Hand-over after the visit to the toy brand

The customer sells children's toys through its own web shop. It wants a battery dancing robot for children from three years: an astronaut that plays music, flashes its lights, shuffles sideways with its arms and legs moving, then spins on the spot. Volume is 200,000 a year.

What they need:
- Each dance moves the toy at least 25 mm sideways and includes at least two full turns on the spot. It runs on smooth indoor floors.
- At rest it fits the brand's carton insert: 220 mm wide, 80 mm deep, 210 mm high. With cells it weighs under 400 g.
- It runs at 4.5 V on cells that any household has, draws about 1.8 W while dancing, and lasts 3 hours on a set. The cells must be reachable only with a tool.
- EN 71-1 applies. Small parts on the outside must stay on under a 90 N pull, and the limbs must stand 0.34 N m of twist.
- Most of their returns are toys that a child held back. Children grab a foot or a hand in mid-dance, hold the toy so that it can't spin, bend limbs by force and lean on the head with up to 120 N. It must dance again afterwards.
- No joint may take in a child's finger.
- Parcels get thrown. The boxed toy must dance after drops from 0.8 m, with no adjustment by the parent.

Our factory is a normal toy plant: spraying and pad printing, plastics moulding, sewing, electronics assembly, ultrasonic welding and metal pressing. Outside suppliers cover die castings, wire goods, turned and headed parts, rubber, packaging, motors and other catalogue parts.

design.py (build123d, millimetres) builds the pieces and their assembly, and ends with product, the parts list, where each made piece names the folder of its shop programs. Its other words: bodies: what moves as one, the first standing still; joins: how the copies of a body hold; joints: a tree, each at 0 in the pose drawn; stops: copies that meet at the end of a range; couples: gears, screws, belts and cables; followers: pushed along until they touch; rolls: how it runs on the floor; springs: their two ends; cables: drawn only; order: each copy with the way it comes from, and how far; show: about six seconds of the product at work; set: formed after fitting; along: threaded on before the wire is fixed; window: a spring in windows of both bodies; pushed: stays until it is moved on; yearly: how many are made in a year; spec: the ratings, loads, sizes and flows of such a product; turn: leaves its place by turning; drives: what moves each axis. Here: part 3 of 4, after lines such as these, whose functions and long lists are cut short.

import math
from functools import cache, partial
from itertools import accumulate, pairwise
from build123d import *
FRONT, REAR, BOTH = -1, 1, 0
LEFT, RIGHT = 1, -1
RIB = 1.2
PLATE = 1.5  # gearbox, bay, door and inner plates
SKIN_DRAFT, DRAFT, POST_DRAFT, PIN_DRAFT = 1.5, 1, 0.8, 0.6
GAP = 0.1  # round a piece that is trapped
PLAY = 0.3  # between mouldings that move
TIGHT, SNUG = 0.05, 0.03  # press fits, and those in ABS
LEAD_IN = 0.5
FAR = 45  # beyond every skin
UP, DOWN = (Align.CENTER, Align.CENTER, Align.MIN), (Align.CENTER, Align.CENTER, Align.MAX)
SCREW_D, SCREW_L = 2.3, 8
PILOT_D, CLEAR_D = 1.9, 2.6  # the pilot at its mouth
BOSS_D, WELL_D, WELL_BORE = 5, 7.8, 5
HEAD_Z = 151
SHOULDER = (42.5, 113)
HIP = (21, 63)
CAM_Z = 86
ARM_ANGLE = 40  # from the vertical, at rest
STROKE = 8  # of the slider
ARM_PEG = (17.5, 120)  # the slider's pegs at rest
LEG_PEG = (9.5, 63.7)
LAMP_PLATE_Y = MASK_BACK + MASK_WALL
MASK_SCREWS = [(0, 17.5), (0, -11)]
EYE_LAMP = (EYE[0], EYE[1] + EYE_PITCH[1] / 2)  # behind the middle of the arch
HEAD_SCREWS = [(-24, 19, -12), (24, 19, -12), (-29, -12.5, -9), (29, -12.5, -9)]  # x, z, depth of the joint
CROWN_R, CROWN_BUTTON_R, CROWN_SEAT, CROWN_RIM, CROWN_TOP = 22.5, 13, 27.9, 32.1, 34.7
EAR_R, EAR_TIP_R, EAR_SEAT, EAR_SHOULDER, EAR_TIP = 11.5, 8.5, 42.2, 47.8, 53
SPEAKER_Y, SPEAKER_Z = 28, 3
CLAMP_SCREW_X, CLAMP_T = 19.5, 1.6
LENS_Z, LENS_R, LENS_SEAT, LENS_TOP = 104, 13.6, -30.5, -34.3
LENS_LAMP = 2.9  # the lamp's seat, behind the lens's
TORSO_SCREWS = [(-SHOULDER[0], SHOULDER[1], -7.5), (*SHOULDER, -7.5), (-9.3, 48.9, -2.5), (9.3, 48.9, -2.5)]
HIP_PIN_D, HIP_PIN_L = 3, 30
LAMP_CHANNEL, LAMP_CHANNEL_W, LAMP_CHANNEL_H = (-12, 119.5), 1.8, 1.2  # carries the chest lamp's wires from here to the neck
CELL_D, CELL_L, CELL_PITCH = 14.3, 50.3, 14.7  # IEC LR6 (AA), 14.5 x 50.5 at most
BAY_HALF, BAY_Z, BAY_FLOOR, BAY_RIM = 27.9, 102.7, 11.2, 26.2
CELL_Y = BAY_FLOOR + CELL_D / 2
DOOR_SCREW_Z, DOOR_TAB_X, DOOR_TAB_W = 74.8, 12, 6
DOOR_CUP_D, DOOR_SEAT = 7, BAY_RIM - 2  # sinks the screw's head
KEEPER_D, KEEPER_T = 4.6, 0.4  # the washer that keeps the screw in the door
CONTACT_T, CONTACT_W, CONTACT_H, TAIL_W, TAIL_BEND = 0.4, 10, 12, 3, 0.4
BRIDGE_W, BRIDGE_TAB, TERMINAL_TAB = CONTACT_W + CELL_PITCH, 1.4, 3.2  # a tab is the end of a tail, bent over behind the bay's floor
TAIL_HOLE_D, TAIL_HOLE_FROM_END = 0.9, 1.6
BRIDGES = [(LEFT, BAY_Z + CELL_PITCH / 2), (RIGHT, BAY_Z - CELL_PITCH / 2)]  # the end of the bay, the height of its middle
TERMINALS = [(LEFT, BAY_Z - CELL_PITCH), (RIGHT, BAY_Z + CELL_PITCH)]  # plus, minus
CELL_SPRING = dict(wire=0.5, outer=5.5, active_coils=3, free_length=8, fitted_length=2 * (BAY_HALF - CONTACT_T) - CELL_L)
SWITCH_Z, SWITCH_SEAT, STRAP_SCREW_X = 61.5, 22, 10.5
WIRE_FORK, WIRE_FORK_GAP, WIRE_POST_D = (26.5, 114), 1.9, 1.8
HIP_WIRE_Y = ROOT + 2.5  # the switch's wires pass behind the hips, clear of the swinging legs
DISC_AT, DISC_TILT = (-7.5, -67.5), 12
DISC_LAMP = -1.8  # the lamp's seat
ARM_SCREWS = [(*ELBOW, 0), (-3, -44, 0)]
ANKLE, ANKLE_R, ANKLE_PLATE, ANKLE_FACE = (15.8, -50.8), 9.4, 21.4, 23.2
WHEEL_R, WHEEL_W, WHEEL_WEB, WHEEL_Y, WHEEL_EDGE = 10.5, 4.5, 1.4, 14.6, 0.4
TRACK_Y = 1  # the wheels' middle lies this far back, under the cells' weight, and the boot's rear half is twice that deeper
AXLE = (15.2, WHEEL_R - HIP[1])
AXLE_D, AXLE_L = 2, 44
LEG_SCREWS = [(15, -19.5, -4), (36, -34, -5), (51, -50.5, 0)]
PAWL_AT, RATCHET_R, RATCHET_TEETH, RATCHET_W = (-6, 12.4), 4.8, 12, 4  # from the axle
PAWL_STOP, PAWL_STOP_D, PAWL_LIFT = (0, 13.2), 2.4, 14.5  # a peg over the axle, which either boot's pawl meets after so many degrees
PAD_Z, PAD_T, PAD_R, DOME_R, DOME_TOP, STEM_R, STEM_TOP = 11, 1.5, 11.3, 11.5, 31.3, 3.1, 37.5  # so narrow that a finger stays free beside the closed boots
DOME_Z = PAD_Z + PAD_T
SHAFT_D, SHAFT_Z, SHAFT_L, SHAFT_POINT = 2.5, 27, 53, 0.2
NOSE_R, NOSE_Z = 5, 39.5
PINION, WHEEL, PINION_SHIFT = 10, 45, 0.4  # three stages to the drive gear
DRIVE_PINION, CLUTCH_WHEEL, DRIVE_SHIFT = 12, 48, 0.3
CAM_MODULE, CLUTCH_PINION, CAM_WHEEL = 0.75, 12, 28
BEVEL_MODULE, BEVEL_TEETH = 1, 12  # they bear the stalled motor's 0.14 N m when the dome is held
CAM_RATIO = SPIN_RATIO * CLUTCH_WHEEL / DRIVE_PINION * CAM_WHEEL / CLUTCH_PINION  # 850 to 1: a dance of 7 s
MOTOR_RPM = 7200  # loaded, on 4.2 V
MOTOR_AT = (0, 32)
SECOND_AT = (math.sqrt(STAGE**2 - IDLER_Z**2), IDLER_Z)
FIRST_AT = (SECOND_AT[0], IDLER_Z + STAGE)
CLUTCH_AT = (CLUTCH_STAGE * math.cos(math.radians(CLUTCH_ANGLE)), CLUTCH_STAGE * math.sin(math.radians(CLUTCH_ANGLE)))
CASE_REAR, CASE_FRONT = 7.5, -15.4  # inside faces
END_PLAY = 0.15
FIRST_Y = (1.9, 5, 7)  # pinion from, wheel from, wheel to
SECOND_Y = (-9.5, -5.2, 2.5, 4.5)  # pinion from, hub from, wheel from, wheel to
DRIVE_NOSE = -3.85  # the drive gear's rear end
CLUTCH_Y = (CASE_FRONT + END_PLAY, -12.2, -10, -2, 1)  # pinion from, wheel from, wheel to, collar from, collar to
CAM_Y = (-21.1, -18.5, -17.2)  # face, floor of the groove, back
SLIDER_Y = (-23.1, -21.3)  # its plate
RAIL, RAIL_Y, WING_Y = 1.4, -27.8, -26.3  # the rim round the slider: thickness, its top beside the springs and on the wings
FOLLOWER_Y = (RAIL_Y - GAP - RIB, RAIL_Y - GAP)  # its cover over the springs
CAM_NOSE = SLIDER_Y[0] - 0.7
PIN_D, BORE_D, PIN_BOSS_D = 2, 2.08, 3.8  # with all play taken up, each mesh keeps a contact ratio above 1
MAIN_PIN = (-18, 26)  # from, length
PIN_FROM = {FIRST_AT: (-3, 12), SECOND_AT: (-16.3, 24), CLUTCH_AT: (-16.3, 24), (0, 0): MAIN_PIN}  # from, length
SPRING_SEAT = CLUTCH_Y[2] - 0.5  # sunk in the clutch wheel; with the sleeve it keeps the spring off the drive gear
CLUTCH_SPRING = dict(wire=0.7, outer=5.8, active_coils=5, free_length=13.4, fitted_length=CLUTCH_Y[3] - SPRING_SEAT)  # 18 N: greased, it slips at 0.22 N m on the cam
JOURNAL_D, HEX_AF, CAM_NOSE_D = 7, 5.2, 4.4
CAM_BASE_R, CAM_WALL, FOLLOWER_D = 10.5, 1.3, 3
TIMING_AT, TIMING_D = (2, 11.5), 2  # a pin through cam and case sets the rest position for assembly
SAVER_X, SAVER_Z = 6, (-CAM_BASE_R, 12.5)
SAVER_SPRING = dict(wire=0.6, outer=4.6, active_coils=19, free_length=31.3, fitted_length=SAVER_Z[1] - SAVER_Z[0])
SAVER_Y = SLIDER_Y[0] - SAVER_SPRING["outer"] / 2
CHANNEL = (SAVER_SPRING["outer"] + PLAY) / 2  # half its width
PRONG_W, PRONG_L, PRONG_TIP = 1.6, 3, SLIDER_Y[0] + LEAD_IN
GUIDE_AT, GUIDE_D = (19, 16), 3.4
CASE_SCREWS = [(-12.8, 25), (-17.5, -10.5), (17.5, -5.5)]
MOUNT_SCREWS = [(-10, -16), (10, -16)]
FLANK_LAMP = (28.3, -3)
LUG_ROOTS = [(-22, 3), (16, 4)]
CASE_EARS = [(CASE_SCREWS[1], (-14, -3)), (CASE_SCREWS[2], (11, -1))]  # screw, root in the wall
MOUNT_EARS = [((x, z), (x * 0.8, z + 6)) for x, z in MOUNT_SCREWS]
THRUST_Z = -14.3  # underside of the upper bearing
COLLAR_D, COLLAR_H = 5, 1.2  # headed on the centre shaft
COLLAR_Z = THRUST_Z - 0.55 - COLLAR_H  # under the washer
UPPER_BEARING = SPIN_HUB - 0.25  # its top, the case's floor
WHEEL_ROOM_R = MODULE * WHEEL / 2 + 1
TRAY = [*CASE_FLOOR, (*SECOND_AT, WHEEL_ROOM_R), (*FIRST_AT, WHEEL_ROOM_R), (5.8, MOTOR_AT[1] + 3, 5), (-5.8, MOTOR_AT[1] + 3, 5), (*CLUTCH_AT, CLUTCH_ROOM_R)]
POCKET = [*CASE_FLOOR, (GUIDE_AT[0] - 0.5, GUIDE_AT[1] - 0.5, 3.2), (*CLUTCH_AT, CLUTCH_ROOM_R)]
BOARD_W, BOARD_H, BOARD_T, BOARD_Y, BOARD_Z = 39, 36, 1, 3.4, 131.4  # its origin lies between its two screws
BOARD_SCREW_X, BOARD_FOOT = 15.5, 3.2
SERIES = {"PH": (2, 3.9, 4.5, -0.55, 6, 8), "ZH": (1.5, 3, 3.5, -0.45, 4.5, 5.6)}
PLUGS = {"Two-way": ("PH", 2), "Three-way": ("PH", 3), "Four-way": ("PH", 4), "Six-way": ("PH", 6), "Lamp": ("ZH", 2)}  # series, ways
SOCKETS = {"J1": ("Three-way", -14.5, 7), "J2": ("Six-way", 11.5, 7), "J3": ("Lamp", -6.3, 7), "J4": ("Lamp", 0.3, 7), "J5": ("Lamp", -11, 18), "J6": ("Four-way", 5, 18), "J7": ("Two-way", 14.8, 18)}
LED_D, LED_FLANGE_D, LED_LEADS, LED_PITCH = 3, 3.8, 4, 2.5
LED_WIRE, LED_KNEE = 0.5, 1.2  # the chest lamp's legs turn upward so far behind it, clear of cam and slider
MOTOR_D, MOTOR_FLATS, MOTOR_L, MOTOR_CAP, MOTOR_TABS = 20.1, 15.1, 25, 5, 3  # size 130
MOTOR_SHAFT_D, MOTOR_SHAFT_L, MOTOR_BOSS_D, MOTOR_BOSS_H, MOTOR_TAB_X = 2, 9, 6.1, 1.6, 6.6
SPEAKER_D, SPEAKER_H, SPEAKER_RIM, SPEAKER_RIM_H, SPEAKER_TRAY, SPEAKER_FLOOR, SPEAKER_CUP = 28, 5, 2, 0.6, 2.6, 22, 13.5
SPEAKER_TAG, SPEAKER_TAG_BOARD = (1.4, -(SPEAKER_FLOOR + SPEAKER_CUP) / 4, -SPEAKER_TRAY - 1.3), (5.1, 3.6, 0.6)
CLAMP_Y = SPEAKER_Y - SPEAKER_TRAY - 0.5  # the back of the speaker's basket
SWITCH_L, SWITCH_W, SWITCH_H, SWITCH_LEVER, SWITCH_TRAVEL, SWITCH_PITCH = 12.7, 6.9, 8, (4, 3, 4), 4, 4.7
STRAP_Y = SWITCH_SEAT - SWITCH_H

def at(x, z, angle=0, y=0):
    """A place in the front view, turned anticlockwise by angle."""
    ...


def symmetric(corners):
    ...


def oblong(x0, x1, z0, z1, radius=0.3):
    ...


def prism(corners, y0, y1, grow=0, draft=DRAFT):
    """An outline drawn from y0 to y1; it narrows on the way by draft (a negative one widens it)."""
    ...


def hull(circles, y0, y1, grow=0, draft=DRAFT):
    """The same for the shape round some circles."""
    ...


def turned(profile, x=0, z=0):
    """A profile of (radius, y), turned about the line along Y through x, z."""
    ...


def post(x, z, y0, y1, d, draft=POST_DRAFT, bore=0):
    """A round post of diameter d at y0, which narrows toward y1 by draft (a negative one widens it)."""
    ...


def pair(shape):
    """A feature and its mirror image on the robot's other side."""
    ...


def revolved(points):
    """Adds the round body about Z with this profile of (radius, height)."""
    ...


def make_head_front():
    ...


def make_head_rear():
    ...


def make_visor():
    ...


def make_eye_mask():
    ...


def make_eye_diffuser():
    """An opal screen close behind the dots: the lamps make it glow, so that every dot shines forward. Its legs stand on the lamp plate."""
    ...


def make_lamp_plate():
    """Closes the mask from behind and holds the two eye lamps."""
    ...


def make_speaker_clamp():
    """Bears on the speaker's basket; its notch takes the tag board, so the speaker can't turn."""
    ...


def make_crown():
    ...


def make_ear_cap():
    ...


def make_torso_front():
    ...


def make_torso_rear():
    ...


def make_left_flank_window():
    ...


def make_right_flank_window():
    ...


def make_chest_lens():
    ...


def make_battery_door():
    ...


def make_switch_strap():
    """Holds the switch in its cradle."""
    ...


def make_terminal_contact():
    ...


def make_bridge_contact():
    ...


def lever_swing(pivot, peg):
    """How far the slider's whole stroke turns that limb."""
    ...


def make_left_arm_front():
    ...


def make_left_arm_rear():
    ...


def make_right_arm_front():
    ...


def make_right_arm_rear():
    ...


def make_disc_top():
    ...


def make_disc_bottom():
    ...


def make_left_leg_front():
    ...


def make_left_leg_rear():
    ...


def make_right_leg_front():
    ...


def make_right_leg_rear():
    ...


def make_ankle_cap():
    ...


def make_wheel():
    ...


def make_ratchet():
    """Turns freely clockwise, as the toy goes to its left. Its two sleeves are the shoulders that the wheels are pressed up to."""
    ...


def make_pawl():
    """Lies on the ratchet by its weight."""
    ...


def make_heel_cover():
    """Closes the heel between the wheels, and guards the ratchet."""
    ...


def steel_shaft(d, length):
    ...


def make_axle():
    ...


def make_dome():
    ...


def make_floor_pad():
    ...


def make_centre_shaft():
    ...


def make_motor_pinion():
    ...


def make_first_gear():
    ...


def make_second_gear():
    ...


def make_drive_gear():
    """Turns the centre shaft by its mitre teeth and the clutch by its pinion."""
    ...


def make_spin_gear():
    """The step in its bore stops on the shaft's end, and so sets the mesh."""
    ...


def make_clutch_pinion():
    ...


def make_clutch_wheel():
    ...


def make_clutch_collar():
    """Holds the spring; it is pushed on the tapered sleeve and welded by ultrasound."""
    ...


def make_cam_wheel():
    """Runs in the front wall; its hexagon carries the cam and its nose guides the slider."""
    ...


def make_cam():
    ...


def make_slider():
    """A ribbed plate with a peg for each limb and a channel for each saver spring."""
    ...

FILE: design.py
@cache
def make_follower():
    """Its pin runs in the cam, its keel between the slider's rails, and its prongs bear on both ends of the saver springs, which it covers."""
    front, back = FOLLOWER_Y
    low, high = SAVER_Z
    r, shank, end, keel = FOLLOWER_D / 2, CAM_NOSE_D / 2, CAM_Y[1] - 0.25, CAM_NOSE - 0.4
    side, heel = SAVER_X + CHANNEL - PLAY, high - STROKE - shank - PLAY
    with BuildPart() as follower:
        add(prism(symmetric([(side, low - PRONG_L - GAP, 1), (side, high + PRONG_L + GAP, 1), (SAVER_X - 1.5, high + PRONG_L + GAP, 0.6), (SAVER_X - 1.5, high - 2, 2)]), front, back, draft=0))
        add(turned([(0, back), (shank, back), (shank - 0.07, SLIDER_Y[1] - GAP), (r, SLIDER_Y[1] - GAP), (r, end - 0.4), (r - 0.4, end), (0, end)], 0, low))
        add([prism(oblong(-RAIL / 2, RAIL / 2, low, heel), back, keel + GAP, draft=PIN_DRAFT), post(0, heel, back, keel, CAM_NOSE_D, PIN_DRAFT)])
        add([post(0, low, front, SLIDER_Y[0], 1.8, 1), post(0, heel, front, keel - RIB, 2, 1)], mode=Mode.SUBTRACT)
        for z, way in ((low, -1), (high, 1)):
            with BuildSketch(Plane.YZ.offset(SAVER_X)) as prong:
                Polygon((back, z), (PRONG_TIP - LEAD_IN, z + way * 0.05), (PRONG_TIP, z + way * LEAD_IN), (PRONG_TIP, z + way * PRONG_L / 2), (back, z + way * PRONG_L), align=None)
            add(pair(extrude(prong.sketch, PRONG_W / 2, both=True, mode=Mode.PRIVATE)))
    return follower.part


def case_neck(side, bore_only=False, inset=0):
    """Half the tube that carries the centre shaft's two bearings; its end shows under the pelvis."""
    low, r, shaft = NOSE_Z - CAM_Z + inset, NOSE_R - inset, SHAFT_D / 2 + GAP
    if bore_only:
        profile = [(0, low - 1), (shaft, low - 1), (shaft, low + 2.5), (r - PLATE, low + 2.6), (r - PLATE, THRUST_Z - 0.05), (shaft, THRUST_Z), (shaft, UPPER_BEARING + 1), (0, UPPER_BEARING + 1)]
    else:
        profile = [(0, low), (r - 0.6, low + 0.1), (r, low + 0.7), (r, UPPER_BEARING - 0.7), (0, UPPER_BEARING - 0.7)]
    face = Face(Wire.make_polygon([(side * x, 0, z) for x, z in profile]))
    return Solid.revolve(face, 180, Axis.Z)


def motor_cup(y, grow=0):
    """The can's outline, with its flats above and below, from the parting to y."""
    r, flat = MOTOR_D / 2 + 0.25 + grow, MOTOR_FLATS / 2 + 0.25 + grow
    return post(*MOTOR_AT, 0, y, 2 * r, 0.52) & prism(oblong(-20, 20, MOTOR_AT[1] - flat, MOTOR_AT[1] + flat), 0, y, draft=0.52)


def pinion_room(grow=0):
    """Cored from behind, up to the ring that centres the motor."""
    return post(*MOTOR_AT, MOTOR_BOSS_H + 0.6 - grow, FAR, MOTOR_BOSS_D + 0.8 + 2 * grow, -POST_DRAFT)


def motor_vent(grow=0):
    """Opens the cup over the brushes."""
    return prism(oblong(-MOTOR_D, MOTOR_D, MOTOR_AT[1] + 6.4, MOTOR_AT[1] + 15), 3 - MOTOR_L + grow, -FAR, grow, -DRAFT)


def lug(place, y0, y1, radius, root):
    return hull([(*place, radius), (*root, radius + 0.5)], y0, y1)


@cache
def make_gearbox_front():
    outside = CASE_FRONT - PLATE
    with BuildPart() as room:
        add([hull(POCKET, 0, CASE_FRONT, 0.3), motor_cup(-MOTOR_L - PLAY), case_neck(FRONT, True)])
    with BuildPart() as case:
        add([hull(TRAY, 0, -PLATE, PLATE + 0.15), hull(POCKET, 0, outside, PLATE + 0.3), motor_cup(-MOTOR_L - PLATE, PLATE - 0.1), case_neck(FRONT)])
        add([lug(screw, 0, -PLATE, 2.9, root) for screw, root in CASE_EARS])
        add([lug((hand * FLANK_LAMP[0], FLANK_LAMP[1]), 0, -PLATE, 2.8, root) for hand, root in zip((RIGHT, LEFT), LUG_ROOTS)])  # lugs for the flank lamps
        add(post(*FIRST_AT, -PLATE, PIN_FROM[FIRST_AT][0] - 1.3, 4.6))
        seat, r = SLIDER_Y[1] + 0.1, GUIDE_D / 2
        add(pair(turned([(0, outside), (2.5, outside), (2.4, seat), (r, seat), (r, CAM_NOSE + LEAD_IN), (r - LEAD_IN, CAM_NOSE), (0, CAM_NOSE)], *GUIDE_AT)))
        add(room.part, mode=Mode.SUBTRACT)
        add([post(*SECOND_AT, CASE_FRONT, SECOND_Y[0] - END_PLAY, PIN_BOSS_D + 0.4), post(*FIRST_AT, 0, FIRST_Y[0] - END_PLAY, PIN_BOSS_D, 0)])
        holes = [post(*place, 3, PIN_FROM[place][0] - GAP, PIN_D + 0.04, 0) for place in (FIRST_AT, SECOND_AT, CLUTCH_AT)]  # blind in both halves, so that no pin can walk out
        holes += [post(0, 0, CASE_FRONT, outside, JOURNAL_D + 0.15, 0), post(*TIMING_AT, CASE_FRONT, outside, TIMING_D, 0), post(*MOTOR_AT, -MOTOR_L + 1, -FAR, MOTOR_BOSS_D + 0.1, 0)]
        holes += pair(post(MOTOR_TAB_X, MOTOR_AT[1], -MOTOR_L + 1, -FAR, 3.2, 0)) + pair(post(*FLANK_LAMP, 0, -PLATE, LED_D + GAP, 0))
        holes += [post(*screw, 0, -PLATE, CLEAR_D, 0) for screw in CASE_SCREWS] + pair(post(*GUIDE_AT, CASE_FRONT, seat + 1.3, 2.2))
        add([*holes, motor_vent()], mode=Mode.SUBTRACT)
    return case.part


@cache
def make_gearbox_rear():
    outside = CASE_REAR + PLATE
    with BuildPart() as case:
        add([hull(TRAY, 0, outside, PLATE + 0.15), case_neck(REAR)])
        add([post(*screw, 0, outside, BOSS_D + 0.2) for screw, _ in CASE_EARS])
        add([hull([(*screw, RIB / 2 + 0.15), (*root, RIB / 2 + 0.2)], 0, outside, draft=POST_DRAFT) for screw, root in CASE_EARS])
        add([post(*FIRST_AT, outside, outside + 0.6, 4.6), *(lug(screw, CASE_REAR, outside, 2.9, root) for screw, root in MOUNT_EARS)])
        add([hull(TRAY, 0, CASE_REAR, 0.15), case_neck(REAR, True)], mode=Mode.SUBTRACT)
        collar = post(*MOTOR_AT, CASE_REAR, 0, MOTOR_BOSS_D + 3.4) - [post(*MOTOR_AT, 0, CASE_REAR, MOTOR_BOSS_D + 0.15), post(*FIRST_AT, 0, CASE_REAR, 2 * WHEEL_ROOM_R - 0.2)]
        add([collar, post(*CASE_SCREWS[0], CASE_REAR, 0, BOSS_D + 0.15)])  # the collar centres the motor's boss and seats its can
        add([post(*place, CASE_REAR, y + END_PLAY, PIN_BOSS_D + 0.1) for place, y in ((SECOND_AT, SECOND_Y[3]), (CLUTCH_AT, CLUTCH_Y[4]), ((0, 0), DRIVE_NOSE))])
        holes = [post(*place, -5, start + length, PIN_D - SNUG, 0) for place, (start, length) in PIN_FROM.items()]
        holes.append(post(0, 0, DRIVE_NOSE + END_PLAY, DRIVE_NOSE + END_PLAY + LEAD_IN, PIN_D + 0.4, 30))  # behind this lead-in the long boss grips the main pin all the way
        holes += [post(*screw, 0, outside, PILOT_D, PIN_DRAFT) for screw in CASE_SCREWS] + [post(*screw, CASE_REAR, outside, CLEAR_D, 0) for screw in MOUNT_SCREWS]
        add([*holes, pinion_room()], mode=Mode.SUBTRACT)
    return case.part


def coil(spring):
    with BuildPart() as tube:
        Cylinder(spring["outer"] / 2, spring["fitted_length"], align=UP)
        Hole(spring["outer"] / 2 - spring["wire"])
    return tube.part


def make_clutch_spring():
    return coil(CLUTCH_SPRING)


def make_saver_spring():
    return coil(SAVER_SPRING)


def make_cell_spring():
    return coil(CELL_SPRING)


# ================================================================ board and bought parts
def socket_pins(name):
    kind, x, y = SOCKETS[name]
    series, ways = PLUGS[kind]
    return [(x + SERIES[series][0] * (k - (ways - 1) / 2), y) for k in range(ways)]


@cache
def make_board():
    with BuildPart() as board:
        with BuildSketch():
            with Locations((0, BOARD_H / 2 - BOARD_FOOT)):
                Rectangle(BOARD_W, BOARD_H)
            with GridLocations(2 * BOARD_SCREW_X, 0, 2, 1):
                Circle(CLEAR_D / 2, mode=Mode.SUBTRACT)
        extrude(amount=BOARD_T)
    return board.part


@cache
def make_socket(kind):
    """JST top-entry header; the slot in its wall keys the plug."""
    series, ways = PLUGS[kind]
    pitch, ends, depth, middle, height, _ = SERIES[series]
    length = pitch * (ways - 1) + ends
    with BuildPart() as header:
        with Locations((0, middle, 0)):
            Box(length, depth, height, align=UP)
        with Locations((0, middle, 1.5)):
            Box(length - 1, depth - 1, height, align=UP, mode=Mode.SUBTRACT)
        with Locations((0, middle + depth / 2, 2)):
            Box(max(length - 4.7, 1.2), 1.4, height, align=UP, mode=Mode.SUBTRACT)
    return header.part


@cache
def make_plug(kind):
    series, ways = PLUGS[kind]
    pitch, ends, depth, middle, height, top = SERIES[series]
    length = pitch * (ways - 1) + ends
    with BuildPart() as plug:
        with Locations((0, middle, 1.5)):
            Box(length - 1, depth - 1 + SNUG, height - 1.4, align=UP)
        with Locations((0, middle + depth / 2 - 0.3, 2.1)):
            Box(max(length - 4.9, 1), 0.6, height - 2, align=UP)
        with Locations((0, middle, height + GAP)):
            Box(length - GAP, depth, top - height - GAP, align=UP)
    return plug.part


@cache
def make_screw():
    r, length = SCREW_D / 2, SCREW_L
    with BuildPart() as screw:
        revolved([(0, -length), (0.25, -length), (r, 0.8 * SCREW_D - length), (r, 0), (2.2, 0), (2.2, 1.1), (1.45, 1.9), (0, 1.9)])
        with Locations((0, 0, 0.9)):
            for angle in (0, 90):
                Box(2.4, 0.5, 2, rotation=(0, 0, angle), align=UP, mode=Mode.SUBTRACT)
    return screw.part


def make_pin(d, length):
    return steel_shaft(d, length)


def make_washer():
    with BuildPart() as washer:
        Cylinder(3, 0.5, align=UP)
        Hole(1.35)
    return washer.part


def make_keeper():
    with BuildPart() as washer:
        Cylinder(KEEPER_D / 2, KEEPER_T, align=UP)
        Hole(SCREW_D / 2)
    return washer.part


def make_cell():
    r = CELL_D / 2
    with BuildPart() as cell:
        revolved([(0, 0), (r - 0.4, 0), (r, 0.5), (r, 48.6), (r - 0.4, 49.1), (2.55, 49.1), (2.55, CELL_L), (0, CELL_L)])
    return cell.part


def make_lamp(legs=LED_LEADS):
    with BuildPart() as lamp:
        Cylinder(LED_FLANGE_D / 2, 1, align=UP)
        Cylinder(LED_D / 2, 3.66, align=UP)
        with Locations((0, 0, 3.66)):
            Sphere(LED_D / 2, arc_size1=0, align=UP)
        with GridLocations(LED_PITCH, 0, 2, 1):
            Box(LED_WIRE, LED_WIRE, legs, align=DOWN)
    return lamp.part


def make_chest_lamp():
    with BuildPart() as lamp:
        add(make_lamp(LED_KNEE))
        with Locations((0, 0, -LED_KNEE)), GridLocations(LED_PITCH, 0, 2, 1):
            Box(LED_WIRE, LED_LEADS - LED_KNEE, LED_WIRE, align=(Align.CENTER, Align.MIN, Align.MIN))
    return lamp.part


def make_motor():
    with BuildPart() as motor:
        for top, length, less in ((0, MOTOR_L - MOTOR_CAP, 0), (MOTOR_CAP - MOTOR_L, MOTOR_CAP, 1)):  # can, end cap
            with BuildSketch(Plane.XY.offset(top)):
                Circle((MOTOR_D - less) / 2)
                Rectangle(MOTOR_D, MOTOR_FLATS - less, mode=Mode.INTERSECT)
            extrude(amount=-length)
        fillet(motor.faces().sort_by(Axis.Z)[-1].edges(), 0.9)
        Cylinder(MOTOR_BOSS_D / 2, MOTOR_BOSS_H, align=UP)
        Cylinder(MOTOR_SHAFT_D / 2 + 0.02, 2 * MOTOR_BOSS_H + 2, mode=Mode.SUBTRACT)
        with Locations((0, 0, -MOTOR_L)):
            Cylinder(MOTOR_BOSS_D / 2, MOTOR_TABS / 2, align=DOWN)  # rear bearing
            with GridLocations(2 * MOTOR_TAB_X, 0, 2, 1):
                Box(0.4, 2, MOTOR_TABS, align=DOWN)  # terminals
    return motor.part


def make_motor_shaft():
    with BuildPart() as shaft:
        with Locations((0, 0, -MOTOR_BOSS_H - 0.9)):
            Cylinder(MOTOR_SHAFT_D / 2, MOTOR_SHAFT_L + MOTOR_BOSS_H + 0.9, align=UP)
        chamfer(shaft.edges().group_by(Axis.Z)[-1], 0.2)
    return shaft.part


def make_speaker():
    r, a, b, g, c = SPEAKER_D / 2, SPEAKER_D / 2 - SPEAKER_RIM, SPEAKER_FLOOR / 2, -SPEAKER_RIM_H, SPEAKER_CUP / 2
    with BuildPart() as speaker:
        revolved([(0, -SPEAKER_H), (c, -SPEAKER_H), (c, -SPEAKER_TRAY - 0.5), (b + 0.4, -SPEAKER_TRAY - 0.5), (a - 0.3, g - 0.5), (r, g - 0.5), (r, 0), (a, 0), (a, g + 0.25),
                  (a - 2.8, g + 0.25), (4.9, -1.75), (2.5, -0.8), (0, -0.5)])
        with Locations((0, SPEAKER_TAG[1], -SPEAKER_TRAY - 0.5)):
            Box(*SPEAKER_TAG_BOARD, align=DOWN)  # solder tags
            with GridLocations(2 * SPEAKER_TAG[0], 0, 2, 1):
                Cylinder(1, 0.8, align=DOWN)
    return speaker.part


def make_switch_body():
    with BuildPart() as body:
        Box(SWITCH_L, SWITCH_W, SWITCH_H, align=UP)
        with Locations((0, 0, SWITCH_H)):
            Box(SWITCH_LEVER[0] + SWITCH_TRAVEL + 0.2, SWITCH_LEVER[1] + 0.2, 2, mode=Mode.SUBTRACT)
        with GridLocations(SWITCH_PITCH, 0, 3, 1):
            Box(1.2, 0.4, 3.2, align=DOWN)
    return body.part


def make_switch_lever():
    with BuildPart() as lever:
        with Locations((-SWITCH_TRAVEL / 2, 0, SWITCH_H - 0.95)):
            Box(*SWITCH_LEVER[:2], SWITCH_LEVER[2] + 0.95, align=UP)
    return lever.part


# ================================================================ places
def facing(side, x, z, y):
    """Stands a piece at x, y, z with its own Z toward the front or the rear."""
    return Pos(x, y, z) * Rot(-90 * side, 0, 0)


def meshed(phase, teeth, centre, other_teeth, other_centre):
    """The angle at which a gear stands in mesh with one that stands at phase."""
    line = math.degrees(math.atan2(other_centre[1] - centre[1], other_centre[0] - centre[0]))
    return line + 180 + (180 + (line - phase) * teeth) / other_teeth

CLUTCH_PHASE = meshed(0, CAM_WHEEL, (0, 0), CLUTCH_PINION, CLUTCH_AT)
DRIVE_PHASE = meshed(CLUTCH_PHASE, CLUTCH_WHEEL, CLUTCH_AT, DRIVE_PINION, (0, 0))
SECOND_PHASE = meshed(DRIVE_PHASE, WHEEL, (0, 0), PINION, SECOND_AT)
FIRST_PHASE = meshed(SECOND_PHASE, WHEEL, SECOND_AT, PINION, FIRST_AT)
MOTOR_PHASE = meshed(FIRST_PHASE, WHEEL, FIRST_AT, PINION, MOTOR_AT)
SPIN_PHASE = DRIVE_PHASE + 180 / BEVEL_TEETH

HANDS = (LEFT, RIGHT)
IN_HEAD, IN_CASE = Pos(0, 0, HEAD_Z), Pos(0, 0, CAM_Z)
IN_ARM = {hand: at(hand * SHOULDER[0], SHOULDER[1], hand * ARM_ANGLE) for hand in HANDS}
IN_DISC = {hand: IN_ARM[hand] * at(hand * DISC_AT[0], DISC_AT[1], hand * (DISC_TILT - 90)) for hand in HANDS}
IN_LEG = {hand: at(hand * HIP[0], HIP[1]) for hand in HANDS}
ON_AXLE = {hand: IN_LEG[hand] * at(hand * AXLE[0], AXLE[1], y=TRACK_Y) for hand in HANDS}
ON_BOARD = facing(FRONT, 0, BOARD_Z, BOARD_Y)
ON_SOCKET = {name: ON_BOARD * Pos(x, y, BOARD_T) for name, (_, x, y) in SOCKETS.items()}
ON_MOTOR = IN_CASE * facing(REAR, *MOTOR_AT, 0)
ON_SPEAKER = IN_HEAD * facing(REAR, 0, SPEAKER_Z, SPEAKER_Y)
ON_SWITCH = facing(REAR, 0, SWITCH_Z, STRAP_Y)
ON_LENS = facing(FRONT, 0, LENS_Z, LENS_SEAT)
EYE_LAMPS = [IN_HEAD * facing(FRONT, hand * EYE_LAMP[0], EYE_LAMP[1], LAMP_PLATE_Y + 1) for hand in HANDS]
FLANK_LAMPS = [IN_CASE * facing(FRONT, hand * FLANK_LAMP[0], FLANK_LAMP[1], 1) for hand in HANDS]
HAND_LAMPS = [IN_DISC[hand] * Pos(0, 0, DISC_LAMP + 1) * Rot(180, 0, 90) for hand in HANDS]
CHEST_LAMP = ON_LENS * Pos(0, 0, -LENS_LAMP - 1)
CELLS = [(LEFT, BAY_Z + CELL_PITCH), (RIGHT, BAY_Z), (LEFT, BAY_Z - CELL_PITCH)]  # the way its plus points, height


def in_bay(hand, z):
    """A contact against that end wall."""
    return Location(Plane((hand * BAY_HALF, BAY_FLOOR, z), x_dir=(0, 0, hand), z_dir=(-hand, 0, 0)))


def along_cell(hand, z, distance):
    return Pos(hand * (distance + CONTACT_T - BAY_HALF), CELL_Y, z) * Rot(0, 90 * hand, 0)


def in_wells(place, screws, hand=LEFT):
    return [place * facing(REAR, hand * x, z, y + PLATE) for x, z, y in screws]


# the screws by where they go, in the order of their numbers
SCREWS = {
    "case": [IN_CASE * facing(FRONT, *screw, -PLATE) for screw in CASE_SCREWS],
    "mount": [IN_CASE * facing(FRONT, *screw, CASE_REAR) for screw in MOUNT_SCREWS],
    "torso": in_wells(Location(), TORSO_SCREWS),
    "head": in_wells(IN_HEAD, HEAD_SCREWS),
    "mask": [IN_HEAD * facing(REAR, *screw, LAMP_PLATE_Y) for screw in MASK_SCREWS],
    "strap": [facing(FRONT, hand * STRAP_SCREW_X, SWITCH_Z, STRAP_Y - PLATE) for hand in HANDS],
    "board": [facing(FRONT, hand * BOARD_SCREW_X, BOARD_Z, BOARD_Y - BOARD_T) for hand in HANDS],
    "clamp": [IN_HEAD * facing(FRONT, hand * CLAMP_SCREW_X, SPEAKER_Z, CLAMP_Y - CLAMP_T) for hand in HANDS],
    "door": [facing(REAR, 0, DOOR_SCREW_Z, DOOR_SEAT + PLATE)],
    "left arm": in_wells(IN_ARM[LEFT], ARM_SCREWS),
    "right arm": in_wells(IN_ARM[RIGHT], ARM_SCREWS, RIGHT),
    "left leg": in_wells(IN_LEG[LEFT], LEG_SCREWS),
    "right leg": in_wells(IN_LEG[RIGHT], LEG_SCREWS, RIGHT),
}

if __name__ == "__main__":
    screw, lamp, cell, wheel, spring = make_screw(), make_lamp(), make_cell(), make_wheel(), make_cell_spring()
    assembly = Compound(children=[
        make_torso_rear(),  # Torso rear-1
        make_torso_front(),  # Torso front-1
        make_left_flank_window(),  # Left flank window-1
        make_right_flank_window(),  # Right flank window-1
        ON_LENS * make_chest_lens(),  # Chest lens-1
        make_battery_door(),  # Battery door-1
        facing(FRONT, 0, DOOR_SCREW_Z, DOOR_SEAT - GAP) * make_keeper(),  # Screw keeper-1
        *[in_bay(*place) * make_terminal_contact() for place in TERMINALS],  # Terminal contact
        *[in_bay(*place) * make_bridge_contact() for place in BRIDGES],  # Bridge contact
        *[along_cell(*place, 0) * spring for place in CELLS],  # Cell spring
        *[along_cell(*place, CELL_SPRING["fitted_length"]) * cell for place in CELLS],  # Cell
        ON_SWITCH * make_switch_body(),  # Switch body-1
        ON_SWITCH * make_switch_lever(),  # Switch lever-1
        facing(FRONT, 0, SWITCH_Z, STRAP_Y) * make_switch_strap(),  # Switch strap-1
        ON_BOARD * make_board(),  # Board-1
        ON_SOCKET["J1"] * make_socket("Three-way"),  # Three-way socket-1
        ON_SOCKET["J1"] * make_plug("Three-way"),  # Three-way plug-1
        ON_SOCKET["J2"] * make_socket("Six-way"),  # Six-way socket-1
        ON_SOCKET["J2"] * make_plug("Six-way"),  # Six-way plug-1
        *[ON_SOCKET[name] * make_socket("Lamp") for name in ("J3", "J4", "J5")],  # Lamp socket
        *[ON_SOCKET[name] * make_plug("Lamp") for name in ("J3", "J4", "J5")],  # Lamp plug
        ON_SOCKET["J6"] * make_socket("Four-way"),  # Four-way socket-1
        ON_SOCKET["J6"] * make_plug("Four-way"),  # Four-way plug-1
        ON_SOCKET["J7"] * make_socket("Two-way"),  # Two-way socket-1
        ON_SOCKET["J7"] * make_plug("Two-way"),  # Two-way plug-1
        IN_HEAD * make_head_front(),  # Head front-1
        IN_HEAD * make_head_rear(),  # Head rear-1
        IN_HEAD * make_visor(),  # Visor-1
        IN_HEAD * make_eye_mask(),  # Eye mask-1
        IN_HEAD * make_eye_diffuser(),  # Eye diffuser-1
        IN_HEAD * make_lamp_plate(),  # Lamp plate-1
        IN_HEAD * Pos(0, 0, CROWN_SEAT) * make_crown(),  # Crown-1
        *[IN_HEAD * Pos(hand * EAR_SEAT, 0, 0) * Rot(0, 90 * hand, 0) * make_ear_cap() for hand in HANDS],  # Ear cap
        ON_SPEAKER * make_speaker(),  # Speaker-1
        IN_HEAD * facing(FRONT, 0, SPEAKER_Z, CLAMP_Y) * make_speaker_clamp(),  # Speaker clamp-1
        *[place * lamp for place in EYE_LAMPS + FLANK_LAMPS],  # Green lamp
        *[place * lamp for place in HAND_LAMPS],  # White lamp
        CHEST_LAMP * make_chest_lamp(),  # Chest lamp-1
        IN_CASE * make_gearbox_rear(),  # Gearbox rear-1
        IN_CASE * make_gearbox_front(),  # Gearbox front-1
        ON_MOTOR * make_motor(),  # Motor-1
        ON_MOTOR * make_motor_shaft(),  # Motor shaft-1
        IN_CASE * at(*MOTOR_AT, MOTOR_PHASE) * make_motor_pinion(),  # Motor pinion-1
        IN_CASE * at(*FIRST_AT, FIRST_PHASE) * make_first_gear(),  # First gear-1
        IN_CASE * at(*SECOND_AT, SECOND_PHASE) * make_second_gear(),  # Second gear-1
        IN_CASE * at(0, 0, DRIVE_PHASE) * make_drive_gear(),  # Drive gear-1
        IN_CASE * at(*CLUTCH_AT, CLUTCH_PHASE) * make_clutch_wheel(),  # Clutch wheel-1
        IN_CASE * at(*CLUTCH_AT, CLUTCH_PHASE) * make_clutch_pinion(),  # Clutch pinion-1
        IN_CASE * facing(REAR, *CLUTCH_AT, SPRING_SEAT) * make_clutch_spring(),  # Clutch spring-1
        IN_CASE * at(*CLUTCH_AT) * make_clutch_collar(),  # Clutch collar-1
        IN_CASE * make_cam_wheel(),  # Cam wheel-1
        IN_CASE * make_cam(),  # Cam-1
        IN_CASE * make_slider(),  # Slider-1
        *[IN_CASE * Pos(hand * SAVER_X, SAVER_Y, SAVER_Z[0]) * make_saver_spring() for hand in HANDS],  # Saver spring
        IN_CASE * make_follower(),  # Follower-1
        IN_CASE * facing(REAR, *FIRST_AT, PIN_FROM[FIRST_AT][0]) * make_pin(PIN_D, PIN_FROM[FIRST_AT][1]),  # Short gear pin-1
        *[IN_CASE * facing(REAR, *place, PIN_FROM[place][0]) * make_pin(PIN_D, PIN_FROM[place][1]) for place in (SECOND_AT, CLUTCH_AT)],  # Gear pin
        IN_CASE * facing(REAR, 0, 0, MAIN_PIN[0]) * make_pin(PIN_D, MAIN_PIN[1]),  # Main pin-1
        IN_CASE * Rot(0, 0, SPIN_PHASE) * make_spin_gear(),  # Spin gear-1
        Pos(0, 0, SHAFT_Z) * make_centre_shaft(),  # Centre shaft-1
        IN_CASE * Pos(0, 0, COLLAR_Z + COLLAR_H) * make_washer(),  # Thrust washer-1
        Pos(0, 0, DOME_Z) * make_dome(),  # Dome-1
        Pos(0, 0, PAD_Z) * make_floor_pad(),  # Floor pad-1
        IN_ARM[LEFT] * make_left_arm_front(),  # Left arm front-1
        IN_ARM[LEFT] * make_left_arm_rear(),  # Left arm rear-1
        IN_ARM[RIGHT] * make_right_arm_front(),  # Right arm front-1
        IN_ARM[RIGHT] * make_right_arm_rear(),  # Right arm rear-1
        *[IN_DISC[hand] * make_disc_top() for hand in HANDS],  # Disc top
        *[IN_DISC[hand] * make_disc_bottom() for hand in HANDS],  # Disc bottom
        IN_LEG[LEFT] * make_left_leg_front(),  # Left leg front-1
        IN_LEG[LEFT] * make_left_leg_rear(),  # Left leg rear-1
        IN_LEG[RIGHT] * make_right_leg_front(),  # Right leg front-1
        IN_LEG[RIGHT] * make_right_leg_rear(),  # Right leg rear-1
        *[IN_LEG[hand] * facing(REAR, 0, 0, -HIP_PIN_L / 2) * make_pin(HIP_PIN_D, HIP_PIN_L) for hand in HANDS],  # Hip pin
        *[IN_LEG[hand] * facing(FRONT, hand * ANKLE[0], ANKLE[1], -ANKLE_FACE) * make_ankle_cap() for hand in HANDS],  # Ankle cap
        *[ON_AXLE[hand] * Pos(0, -TRACK_Y, 0) * Rot(0, 0, 90 - 90 * hand) * make_heel_cover() for hand in HANDS],  # Heel cover
        *[ON_AXLE[hand] * facing(REAR, 0, 0, -AXLE_L / 2) * make_axle() for hand in HANDS],  # Axle
        *[ON_AXLE[hand] * facing(side, 0, 0, side * WHEEL_Y) * wheel for hand in HANDS for side in (FRONT, REAR)],  # Wheel
        *[ON_AXLE[hand] * facing(FRONT, 0, 0, 0) * make_ratchet() for hand in HANDS],  # Ratchet
        *[ON_AXLE[hand] * facing(FRONT, *PAWL_AT, 0) * make_pawl() for hand in HANDS],  # Pawl
        *[place * screw for places in SCREWS.values() for place in places],  # Screw
    ])

# ================================================================ wiring
POWER_WIRE, LAMP_WIRE = 1.2, 0.8  # 26 and 30 AWG


def terminal(place, point, way, body="torso"):
    """Where a wire leaves a terminal of the piece at place, and which way."""
    origin = (place * Pos(*point)).position
    return body, origin, (place * Pos(*point) * Pos(*way)).position - origin


def plug_way(name, number):
    series, _ = PLUGS[SOCKETS[name][0]]
    return terminal(ON_BOARD, (*socket_pins(name)[number - 1], BOARD_T + SERIES[series][-1]), (0, 0, 1))


def lamp_legs(place, way=(0, 0, -1), body="torso"):
    return [terminal(place, (k * LED_PITCH / 2, 0, -LED_LEADS), way, body) for k in (-1, 1)]


def in_torso(hand, *points):
    return [("torso", Vector(hand * x, y, z)) for x, y, z in points]


def wire(colour, d, start, route, end):
    stations = [start[:2], *route, end[:2]]
    legs = [(b[1] - a[1]).normalized() for a, b in pairwise(stations)]
    ways = [start[2], *(a + b for a, b in pairwise(legs)), -end[2]]
    return {"d": d, "finish": f"{colour} plastic", "through": [[body, [round(v, 2) for v in point], [round(v, 3) for v in way.normalized()]] for (body, point), way in zip(stations, ways)]}


def twin(starts, route, name, first=1):
    """A red and a black lamp wire, side by side from two terminals to two ways of a plug."""
    ends = [plug_way(name, first + k) for k in (0, 1)]
    points = [(starts[0][1] + starts[1][1]) / 2, *(point for _, point in route), (ends[0][1] + ends[1][1]) / 2]
    sideways, offsets = starts[1][1] - starts[0][1], []
    for before, after in zip(points, points[2:]):
        way = (after - before).normalized()
        sideways = (sideways - way * sideways.dot(way)).normalized()
        offsets.append(sideways * (LAMP_WIRE + GAP) / 2)
    return [wire(colour, LAMP_WIRE, start, [(body, point + offset * k) for (body, point), offset in zip(route, offsets)], end)
            for colour, k, start, end in zip(("red", "black"), (-1, 1), starts, ends)]


ARM_ROUTE = [(-0.5, -66), (3, -64.8), (4.8, -60), (3.5, -44), (-3.5, -27), (-4.2, -20), (-4.5, -11), (-7, -1), (-5.5, 4.3), (-1.8, 6.9), (0, 11)]  # x, z in the arm


def hand_wires(hand, side, name):
    inside = [(f"{side} arm", (IN_ARM[hand] * Pos(hand * x, 0, z)).position) for x, z in ARM_ROUTE]
    x = hand * SOCKETS[name][1]
    slack = in_torso(hand, (24, 0, 124), (16, -2, 128.8), (x + 4.5, -5.5, 131.5), (x + 1, -8, 134.6), (x, -7, 137.6))
    return twin(lamp_legs(HAND_LAMPS[HANDS.index(hand)], body=f"{side} arm"), inside + slack, name)


def chest_wires():
    """They are fixed in their channel before the chest goes on, and plugged in afterwards."""
    x, _ = LAMP_CHANNEL
    legs = [terminal(CHEST_LAMP, (k * LED_PITCH / 2, LED_LEADS - LED_KNEE, LED_WIRE / 2 - LED_KNEE), (-0.6, 1, 0.8)) for k in (-1, 1)]
    channel = [(x, y, z) for y, z in ((-29, 116.5), (-29.1, 120.5), (-27.3, 123.9), (-24.5, 126.2), (-21.5, 127.5), (-15, 127.8), (-11.5, 128.2))]
    return twin(legs, in_torso(LEFT, (-4.5, -28, 109), (-9.5, -28.3, 112), *channel, (x + 0.5, -10.3, 132), (x + 1, -11, 141), (x + 1, -8, 148)), "J5")


def eye_wires(hand, first, *end):
    """A service loop, so that the face can lie beside the head while it is plugged in."""
    loop = in_torso(hand, (22, -4.5, 155.5), (31, -1, 150), (39, -3, 155), (33, -6.5, 162), (20, -7.5, 163.5))
    return twin(lamp_legs(EYE_LAMPS[HANDS.index(hand)]), loop + in_torso(LEFT, *end), "J6", first)


def flank_wires(hand, first, *neck):
    legs = lamp_legs(FLANK_LAMPS[HANDS.index(hand)], (hand * 0.45, 1, -0.2))
    return twin(legs, in_torso(hand, (30.6, 5, 89), (30.6, 4.3, 97), (26.9, 3.6, 108.5), (WIRE_FORK[0], 3.4, WIRE_FORK[1]), (25.6, 2.4, 119), (20, -1.5, 125.5), *neck), "J2", first)


def motor_wire(colour, hand, number, *neck):
    tab = terminal(ON_MOTOR, (hand * MOTOR_TAB_X, 0, 0.5 - MOTOR_L - MOTOR_TABS), (hand, 0, 0))
    return wire(colour, POWER_WIRE, tab, in_torso(hand, (11.8, -26.8, 120.8), (12.6, -22, 124.5), (13.5, -15, 125.6), *neck), plug_way("J2", number))


def switch_pin(number, way):
    return terminal(ON_SWITCH, ((number - 2) * SWITCH_PITCH, 0, -3), way)


PLUS_TAIL, MINUS_TAIL = (terminal(in_bay(*place), (0, -PLATE - TAIL_BEND - CONTACT_T, TAIL_HOLE_FROM_END - TERMINAL_TAB - TAIL_BEND), (-1, -1.1, 0)) for place in TERMINALS)
CABLES = [
    wire("red", POWER_WIRE, PLUS_TAIL, in_torso(LEFT, (28, 7.6, 81.5), (21.5, HIP_WIRE_Y, 73), (12, HIP_WIRE_Y, 64.5)), switch_pin(3, (1, 0, -1))),  # pins 2 and 3 close at the end of the lever's travel
    wire("red", POWER_WIRE, switch_pin(2, (-0.8, 0, -1)), in_torso(RIGHT, (4, 8.5, 62), (12, HIP_WIRE_Y, 64.5), (21.5, HIP_WIRE_Y, 74), (26.5, 7.3, 80.5), (31, 7.2, 88), (30.6, 7, 98), (27, 6.6, 108.5), (WIRE_FORK[0], 6.2, WIRE_FORK[1]),
                                                                   (25, 4.8, 119), (18, 0.5, 124), (17.2, -7, 128.5), (16.8, -10.8, 133), (16.5, -9.5, 137)), plug_way("J1", 1)),
    wire("black", POWER_WIRE, MINUS_TAIL, in_torso(RIGHT, (28.5, 7, 122.5), (22, 4.5, 126), (16, -2, 127), (14.6, -7.3, 129), (14, -10.5, 132.8), (12.8, -9.6, 136.7)), plug_way("J1", 3)),
    motor_wire("red", LEFT, 6, (15, -10.9, 128.6), (16, -10.4, 133.5), (16.5, -9.1, 137)),
    motor_wire("black", RIGHT, 5, (8, -9, 129), (-6, -8.6, 129.4), (-13, -10.3, 132.5), (-14.4, -9.6, 136.7)),
    *flank_wires(RIGHT, 1, (17.5, -4, 130), (4, -11, 131), (-5, -11, 133), (-7.3, -10, 137)),
    *flank_wires(LEFT, 3, (16.5, -5, 129.5), (11.5, -8.4, 132.5), (11.3, -10.4, 135.5), (11.5, -9, 137.8)),
    *hand_wires(RIGHT, "right", "J3"),
    *hand_wires(LEFT, "left", "J4"),
    *chest_wires(),
    *eye_wires(RIGHT, 1, (-6, -9.5, 162), (2, -11, 155.5), (3, -9.5, 150.5)),
    *eye_wires(LEFT, 3, (11.5, -9.5, 161), (7.5, -11, 155), (7, -9.5, 150.5)),
    *twin([terminal(ON_SPEAKER, (k * SPEAKER_TAG[0], *SPEAKER_TAG[1:]), (0, 0, -1)) for k in (-1, 1)], in_torso(LEFT, (5, 18, 162), (21, 9, 153), (23.5, -3, 147), (19.5, -10, 147), (15.6, -9.6, 149)), "J7"),
]

WHITE, TEAL, TINT = "#e4e3ea plastic", "#3f8676 plastic", "#08201a plastic"  # the tint lets the lamps shine through
CONTACTS = ["Terminal contact", "Bridge contact"]
MADE = {
    ("ABS", WHITE): ["Torso front", "Torso rear", "Battery door", "Switch strap", "Head front", "Head rear", "Lamp plate", "Speaker clamp", "Gearbox front", "Gearbox rear", "Dome", "Heel cover",
                     "Left arm front", "Left arm rear", "Right arm front", "Right arm rear", "Left leg front", "Left leg rear", "Right leg front", "Right leg rear"],
    ("ABS", TEAL): ["Crown", "Disc top", "Disc bottom", "Ankle cap"],
    ("ABS", "black plastic"): ["Eye mask"],
    ("PS", "#f4f6f2 plastic"): ["Eye diffuser"],  # opal
    ("PC", TINT): ["Visor", "Ear cap", "Chest lens", "Left flank window", "Right flank window"],
    ("TPU", TEAL): ["Wheel"],
    ("acetal (POM)", "white plastic"): ["Motor pinion", "Second gear", "Clutch wheel", "Cam wheel", "Cam", "Spin gear", "Ratchet"],
    ("PA6", "#e8dfc4 plastic"): ["First gear", "Drive gear", "Clutch pinion", "Clutch collar", "Pawl"],
    ("PA6-GF30", "#e8dfc4 plastic"): ["Slider", "Follower"],
    ("cold-heading steel C10C", "nickel"): ["Axle"],
    ("bolt steel 23MnB4", "nickel"): ["Centre shaft"],
    ("phosphor bronze", "nickel"): CONTACTS,
    ("spring steel", "nickel"): ["Cell spring", "Clutch spring", "Saver spring"],
    ("rubber", "black rubber"): ["Floor pad"],
    ("FR4", "green"): ["Board"],
}
MOTOR = {"bought": "small brushed DC motor 130, 6 V, 12500 rpm", "material": "steel", "finish": "zinc steel"}
SWITCH = {"bought": "slide switch SPDT, 12.7 x 6.9, 4 mm travel, lever 4"}
BOUGHT = {
    "Motor": MOTOR | {"grams": 16.6},
    "Motor shaft": MOTOR | {"grams": 0.3},
    "Switch body": SWITCH | {"material": "zinc steel", "finish": "zinc steel", "grams": 1.5},
    "Switch lever": SWITCH | {"material": "pom", "finish": "black plastic", "grams": 0.3},
    "Speaker": {"bought": "mylar cone speaker 28 mm, 8 ohm, 0.5 W", "material": "zinc steel", "finish": "zinc steel", "grams": 5.5},
    "Cell": {"bought": "CELL AA", "grams": 23},  # alkaline
    "Green lamp": {"bought": "LED 3", "finish": "green"},  # the diffused kind, with a beam of 120 degrees
    "White lamp": {"bought": "LED 3", "finish": "clear"},
    "Chest lamp": {"bought": "colour-cycling LED lamp, 3 mm, 3 V, legs formed at a right angle", "material": "acrylic", "finish": "clear", "grams": 0.1},  # R10 drops the rest of the rail
    "Screw": {"bought": f"TAPPING {SCREW_D}x{SCREW_L}"},
    "Screw keeper": {"bought": f"retaining washer for {SCREW_D} mm screws, {KEEPER_D} x {KEEPER_T}", "material": "PA6", "finish": "white plastic"},
    "Short gear pin": {"bought": f"ISO2338 {PIN_D}x{PIN_FROM[FIRST_AT][1]}"},
    "Gear pin": {"bought": f"ISO2338 {PIN_D}x{PIN_FROM[SECOND_AT][1]}"},
    "Main pin": {"bought": f"ISO2338 {PIN_D}x{MAIN_PIN[1]}"},
    "Hip pin": {"bought": f"ISO2338 {HIP_PIN_D}x{HIP_PIN_L}"},
    "Thrust washer": {"bought": "ISO7089 M2.5"},
}
for kind, (series, ways) in PLUGS.items():
    header, amps = (f"B{ways}B-PH-K", 2) if series == "PH" else (f"B{ways}B-ZR", 1)
    BOUGHT[f"{kind} socket"] = {"bought": f"JST {series} header {header}, {amps} A", "material": "PA6", "finish": "white plastic", "grams": 0.08 * ways}
    BOUGHT[f"{kind} plug"] = {"bought": f"JST {series} plug {series}R-{ways} with crimp contacts, {amps} A", "material": "PA6", "finish": "white plastic", "grams": 0.07 * ways}
KINDS = [kind for kind, *_ in SOCKETS.values()]
CONNECTORS = [tuple(f"{kind} {part}-{KINDS[:k].count(kind)}" for part in ("socket", "plug")) for k, kind in enumerate(KINDS, 1)]
*BODY_PLUGS, EYE_PLUG, SPEAKER_PLUG = [plug for _, plug in CONNECTORS]

SPRUNG_CONTACTS = ["Terminal contact-2", "Bridge contact-1", "Bridge contact-2"]
SIDES = [(LEFT, "left", 1), (RIGHT, "right", 2)]  # hand, name, number of its copies
SCREW_NAMES = {where: [f"Screw-{end - k}" for k in reversed(range(len(places)))] for (where, places), end in zip(SCREWS.items(), accumulate(map(len, SCREWS.values())))}
SWING = {"arm": round(lever_swing(SHOULDER, ARM_PEG), 1), "leg": round(lever_swing(HIP, LEG_PEG), 1)}
FROM_FRONT, FROM_REAR, FROM_ABOVE, FROM_BELOW = [0, -1, 0], [0, 1, 0], [0, 0, 1], [0, 0, -1]


def in_case(place):
    return [place[0], 0, CAM_Z + place[1]]


def hinge(name, on, place, axis=FROM_FRONT, **more):
    return {"name": name, "type": "hinge", "on": on, "moves": name, "at": list(place), "axis": axis, **more}


def put(copies, way=None, travel=45):
    return {"put": [copies] if isinstance(copies, str) else copies} | ({"from": way, "travel": travel} if way else {})


def group(name, *steps):
    return {"group": name, "steps": list(steps)}


def arm_order(hand, side, k):
    axis = [round(v, 4) for v in IN_DISC[hand].z_axis.direction]
    return [
        group(f"{side} disc", put(f"Disc bottom-{k}"), put(f"White lamp-{k}", axis, 15), put(f"Disc top-{k}", axis, 15)),
        group(f"{side} arm", put(f"{side.title()} arm front-1"), put(f"@{side} disc", FROM_REAR), put(f"{side.title()} arm rear-1", FROM_REAR), put(SCREW_NAMES[f"{side} arm"], FROM_REAR)),
    ]


def leg_order(hand, side, k):
    """The pawl goes in raised, past the rear wheel, and is let down before its stop comes with the rear half."""
    raised = {"turn": {"at": list((ON_AXLE[hand] * at(*PAWL_AT)).position), "axis": FROM_FRONT, "angle": 45}}
    return [
        group(f"{side} axle", put(f"Axle-{k}"), put(f"Ratchet-{k}", FROM_FRONT), put(f"Wheel-{2 * k - 1}", FROM_FRONT), put(f"Wheel-{2 * k}", FROM_REAR)),
        group(f"{side} leg", put(f"{side.title()} leg front-1"), put(f"Ankle cap-{k}", FROM_FRONT, 10), put([f"@{side} axle", f"Heel cover-{k}"], FROM_REAR),
              put(f"Pawl-{k}", FROM_REAR) | raised, put(f"{side.title()} leg rear-1", FROM_REAR), put(SCREW_NAMES[f"{side} leg"], FROM_REAR)),
    ]


product = {
    "name": "Dancing astronaut toy robot",
    "yearly": 200000,
    "pieces": {name: {"folder": name.lower().replace(" ", "_"), "material": material, "finish": finish} | ({"set": True} if name in CONTACTS else {})
               for (material, finish), names in MADE.items() for name in names} | BOUGHT,
    "bodies": {
        "torso": ["Torso rear-1"],
        "switch": ["Switch lever-1"],
        "rotor": ["Motor shaft-1", "Motor pinion-1"],
        "first gear": ["First gear-1"],
        "second gear": ["Second gear-1"],
        "drive gear": ["Drive gear-1"],
        "clutch": ["Clutch pinion-1", "Clutch wheel-1", "Clutch spring-1", "Clutch collar-1"],
        "cam": ["Cam wheel-1", "Cam-1"],
        "follower": ["Follower-1"],
        "slider": ["Slider-1", "Saver spring-1", "Saver spring-2"],
        "dome": ["Centre shaft-1", "Spin gear-1", "Thrust washer-1", "Dome-1", "Floor pad-1"],
        **{f"{side} arm": [f"{side.title()} arm front-1", f"{side.title()} arm rear-1", f"Disc top-{k}", f"Disc bottom-{k}", f"White lamp-{k}", *SCREW_NAMES[f"{side} arm"]] for _, side, k in SIDES},
        **{f"{side} leg": [f"{side.title()} leg front-1", f"{side.title()} leg rear-1", f"Ankle cap-{k}", f"Heel cover-{k}", *SCREW_NAMES[f"{side} leg"]] for _, side, k in SIDES},
        **{f"{side} wheels": [f"Axle-{k}", f"Ratchet-{k}", f"Wheel-{2 * k - 1}", f"Wheel-{2 * k}"] for _, side, k in SIDES},
        **{f"{side} pawl": [f"Pawl-{k}"] for _, side, k in SIDES},
    },
    "joins": [
        ["Motor pinion-1", "Motor shaft-1", "press"],
        ["Clutch collar-1", "Clutch pinion-1", "weld"],
        ["Cam-1", "Cam wheel-1", "press"],  # the hexagon drives it, and the slider shuts it in
        *[[copy, "Centre shaft-1", "press"] for copy in ("Spin gear-1", "Dome-1")],  # on knurls, each to the floor of its bore, before the shaft goes into the case
        *[[pin, "Gearbox rear-1", "press"] for pin in ("Short gear pin-1", "Gear pin-1", "Gear pin-2", "Main pin-1")],  # only for handling: each pin has a stop at both ends
        ["Floor pad-1", "Dome-1", "glue"],
        ["Visor-1", "Head front-1", "glue"],
        ["Chest lens-1", "Torso front-1", "glue"],
        ["Chest lamp-1", "Chest lens-1", "glue"],
        *[[f"Green lamp-{k}", holder, "glue"] for k, holder in enumerate(["Lamp plate-1"] * 2 + ["Gearbox front-1"] * 2, 1)],
        *[[f"{kind} contact-{k}", "Torso rear-1", "stake"] for kind in ("Terminal", "Bridge") for k in (1, 2)],  # their tails are bent over
        *[[f"Cell spring-{k}", plate, "solder"] for k, plate in enumerate(SPRUNG_CONTACTS, 1)],
        *[[header, "Board-1", "solder"] for header, _ in CONNECTORS],
        *[[plug, header, "press"] for header, plug in CONNECTORS],
        *[join for _, side, k in SIDES for join in (
            [f"White lamp-{k}", f"Disc bottom-{k}", "glue"], [f"Disc top-{k}", f"Disc bottom-{k}", "glue"], [f"Ankle cap-{k}", f"{side.title()} leg front-1", "glue"],
            [f"Ratchet-{k}", f"Axle-{k}", "press"], [f"Wheel-{2 * k - 1}", f"Axle-{k}", "press"], [f"Wheel-{2 * k}", f"Axle-{k}", "press"])],
    ],
    "joints": [
        {"name": "switch", "type": "slide", "on": "torso", "moves": "switch", "at": [0, SWITCH_SEAT, SWITCH_Z], "axis": [1, 0, 0], "range": [0, SWITCH_TRAVEL]},
        hinge("cam", "torso", in_case((0, 0))),
        hinge("clutch", "torso", in_case(CLUTCH_AT)),
        hinge("drive gear", "torso", in_case((0, 0))),
        hinge("second gear", "torso", in_case(SECOND_AT)),
        hinge("first gear", "torso", in_case(FIRST_AT)),
        hinge("rotor", "torso", in_case(MOTOR_AT)),
        hinge("dome", "torso", (0, 0, NOSE_Z), FROM_ABOVE),
        {"name": "follower", "type": "slide", "on": "torso", "moves": "follower", "at": [0, SAVER_Y, CAM_Z], "axis": FROM_BELOW, "range": [0, STROKE]},
        # from the cam's rest position the slider gives downward only; from its top, as far upward
        {"name": "slider", "type": "slide", "on": "follower", "moves": "slider", "at": [0, SAVER_Y, CAM_Z], "axis": FROM_BELOW, "range": [0, STROKE]},
        *[joint for hand, side, _ in SIDES for joint in (
            hinge(f"{side} arm", "torso", IN_ARM[hand].position, [0, -hand, 0], range=[0, SWING["arm"]]),
            hinge(f"{side} leg", "torso", IN_LEG[hand].position, [0, -hand, 0], range=[0, SWING["leg"]]),
            hinge(f"{side} wheels", f"{side} leg", ON_AXLE[hand].position, FROM_REAR),
            hinge(f"{side} pawl", f"{side} leg", (ON_AXLE[hand] * at(*PAWL_AT)).position, range=[-2, PAWL_LIFT]))],
    ],
    "stops": [stop for _, side, k in SIDES for stop in (
        *({"joint": f"{side} {limb}", "at": end, "between": [f"{side.title()} {limb} rear-1", "Torso rear-1"]} for limb, swing in SWING.items() for end in (0, swing)),
        {"joint": f"{side} pawl", "at": PAWL_LIFT, "between": [f"Pawl-{k}", f"{side.title()} leg rear-1"]})],
    "springs": [{"copy": f"Saver spring-{k}", "from": ["follower", [hand * SAVER_X, SAVER_Y, CAM_Z + SAVER_Z[0]]], "to": ["slider", [hand * SAVER_X, SAVER_Y, CAM_Z + SAVER_Z[1]]], "window": True}
                for hand, _, k in SIDES],
    "couples": [
        {"follows": "clutch", "drive": "cam", "ratio": -CAM_WHEEL / CLUTCH_PINION, "between": ["Clutch pinion-1", "Cam wheel-1"]},
        {"follows": "drive gear", "drive": "clutch", "ratio": -CLUTCH_WHEEL / DRIVE_PINION, "between": ["Drive gear-1", "Clutch wheel-1"]},
        {"follows": "dome", "drive": "drive gear", "ratio": 1, "between": ["Spin gear-1", "Drive gear-1"]},
        {"follows": "second gear", "drive": "drive gear", "ratio": -WHEEL / PINION, "between": ["Second gear-1", "Drive gear-1"]},
        {"follows": "first gear", "drive": "second gear", "ratio": -WHEEL / PINION, "between": ["First gear-1", "Second gear-1"]},
        {"follows": "rotor", "drive": "first gear", "ratio": -WHEEL / PINION, "between": ["Motor pinion-1", "First gear-1"]},
    ],
    "followers": [
        {"joint": "follower", "between": ["Follower-1", "Cam-1"], "pushed": True},
        *[{"joint": f"{side} {limb}", "between": [f"{side.title()} {limb} front-1", "Slider-1"], "pushed": True} for _, side, _ in SIDES for limb in ("arm", "leg")],
        *[{"joint": f"{side} pawl", "between": [f"Pawl-{k}", f"Ratchet-{k}"], "toward": -1} for _, side, k in SIDES],
    ],
    # On 4.2 V the motor gives 0.5 mN m for good, 0.25 N m at the cam after five meshes; the clutch slips at 0.22, and lifting the toy off its dome takes 0.07.
    # The same motor turns the dome, which asks 0.02 N m, the pad's grip, for the 0.24 s that the toy takes to spin up. Gears, cam, clutch and slider are greased; the pawls run dry.
    "drives": [{"joint": "cam", "by": ["Motor-1", "Motor shaft-1"], "rated": 0.22, "peak": 0.22, "speed": round(6 * MOTOR_RPM / CAM_RATIO)}],
    "rolls": {"along": [1, 0, 0], "wheels": [[f"{side} wheels", f"Wheel-{2 * k - 1}", f"Wheel-{2 * k}"] for _, side, k in SIDES]},
    # One rail: three AA cells in series, 4.5 V, 0.4 A running and 1.1 A at most. Plus runs through the slide switch, the only stop, to J1; on the board follow Q3
    # against reversed cells and a 1.1 A resettable fuse. Motor: Q1 with its diode, a 0.25 A resettable fuse against a stall, J2, 26 AWG. Speaker: the voice chip through the
    # bridge Q4 to Q7, R5 and R6, J7. Lamps, 7 mA each on 30 AWG: flanks J2, hands J3 and J4 and eyes J6 from the chip's pins, chest J5 from the rail. There is no sensor, brake or
    # encoder, and no wire crosses the dome's joint. Hot-melt relieves each soldered end and holds the wires in their forks and channel; it isn't drawn
    "cables": CABLES,
    "order": [
        group("rotor", put(["Motor-1", "Motor shaft-1"]), put("Motor pinion-1", FROM_REAR, 15)),
        group("clutch", put("Clutch pinion-1"), *(put(f"Clutch {part}-1", FROM_REAR, 20) for part in ("wheel", "spring", "collar"))),
        group("spindle", put("Centre shaft-1"), *(put(copy, FROM_ABOVE, 25) for copy in ("Thrust washer-1", "Spin gear-1")),
              put("Dome-1", FROM_BELOW, 25), put("Floor pad-1", FROM_BELOW, 15)),
        group("slider", put("Slider-1"), put(["Saver spring-1", "Saver spring-2"], FROM_FRONT, 10)),
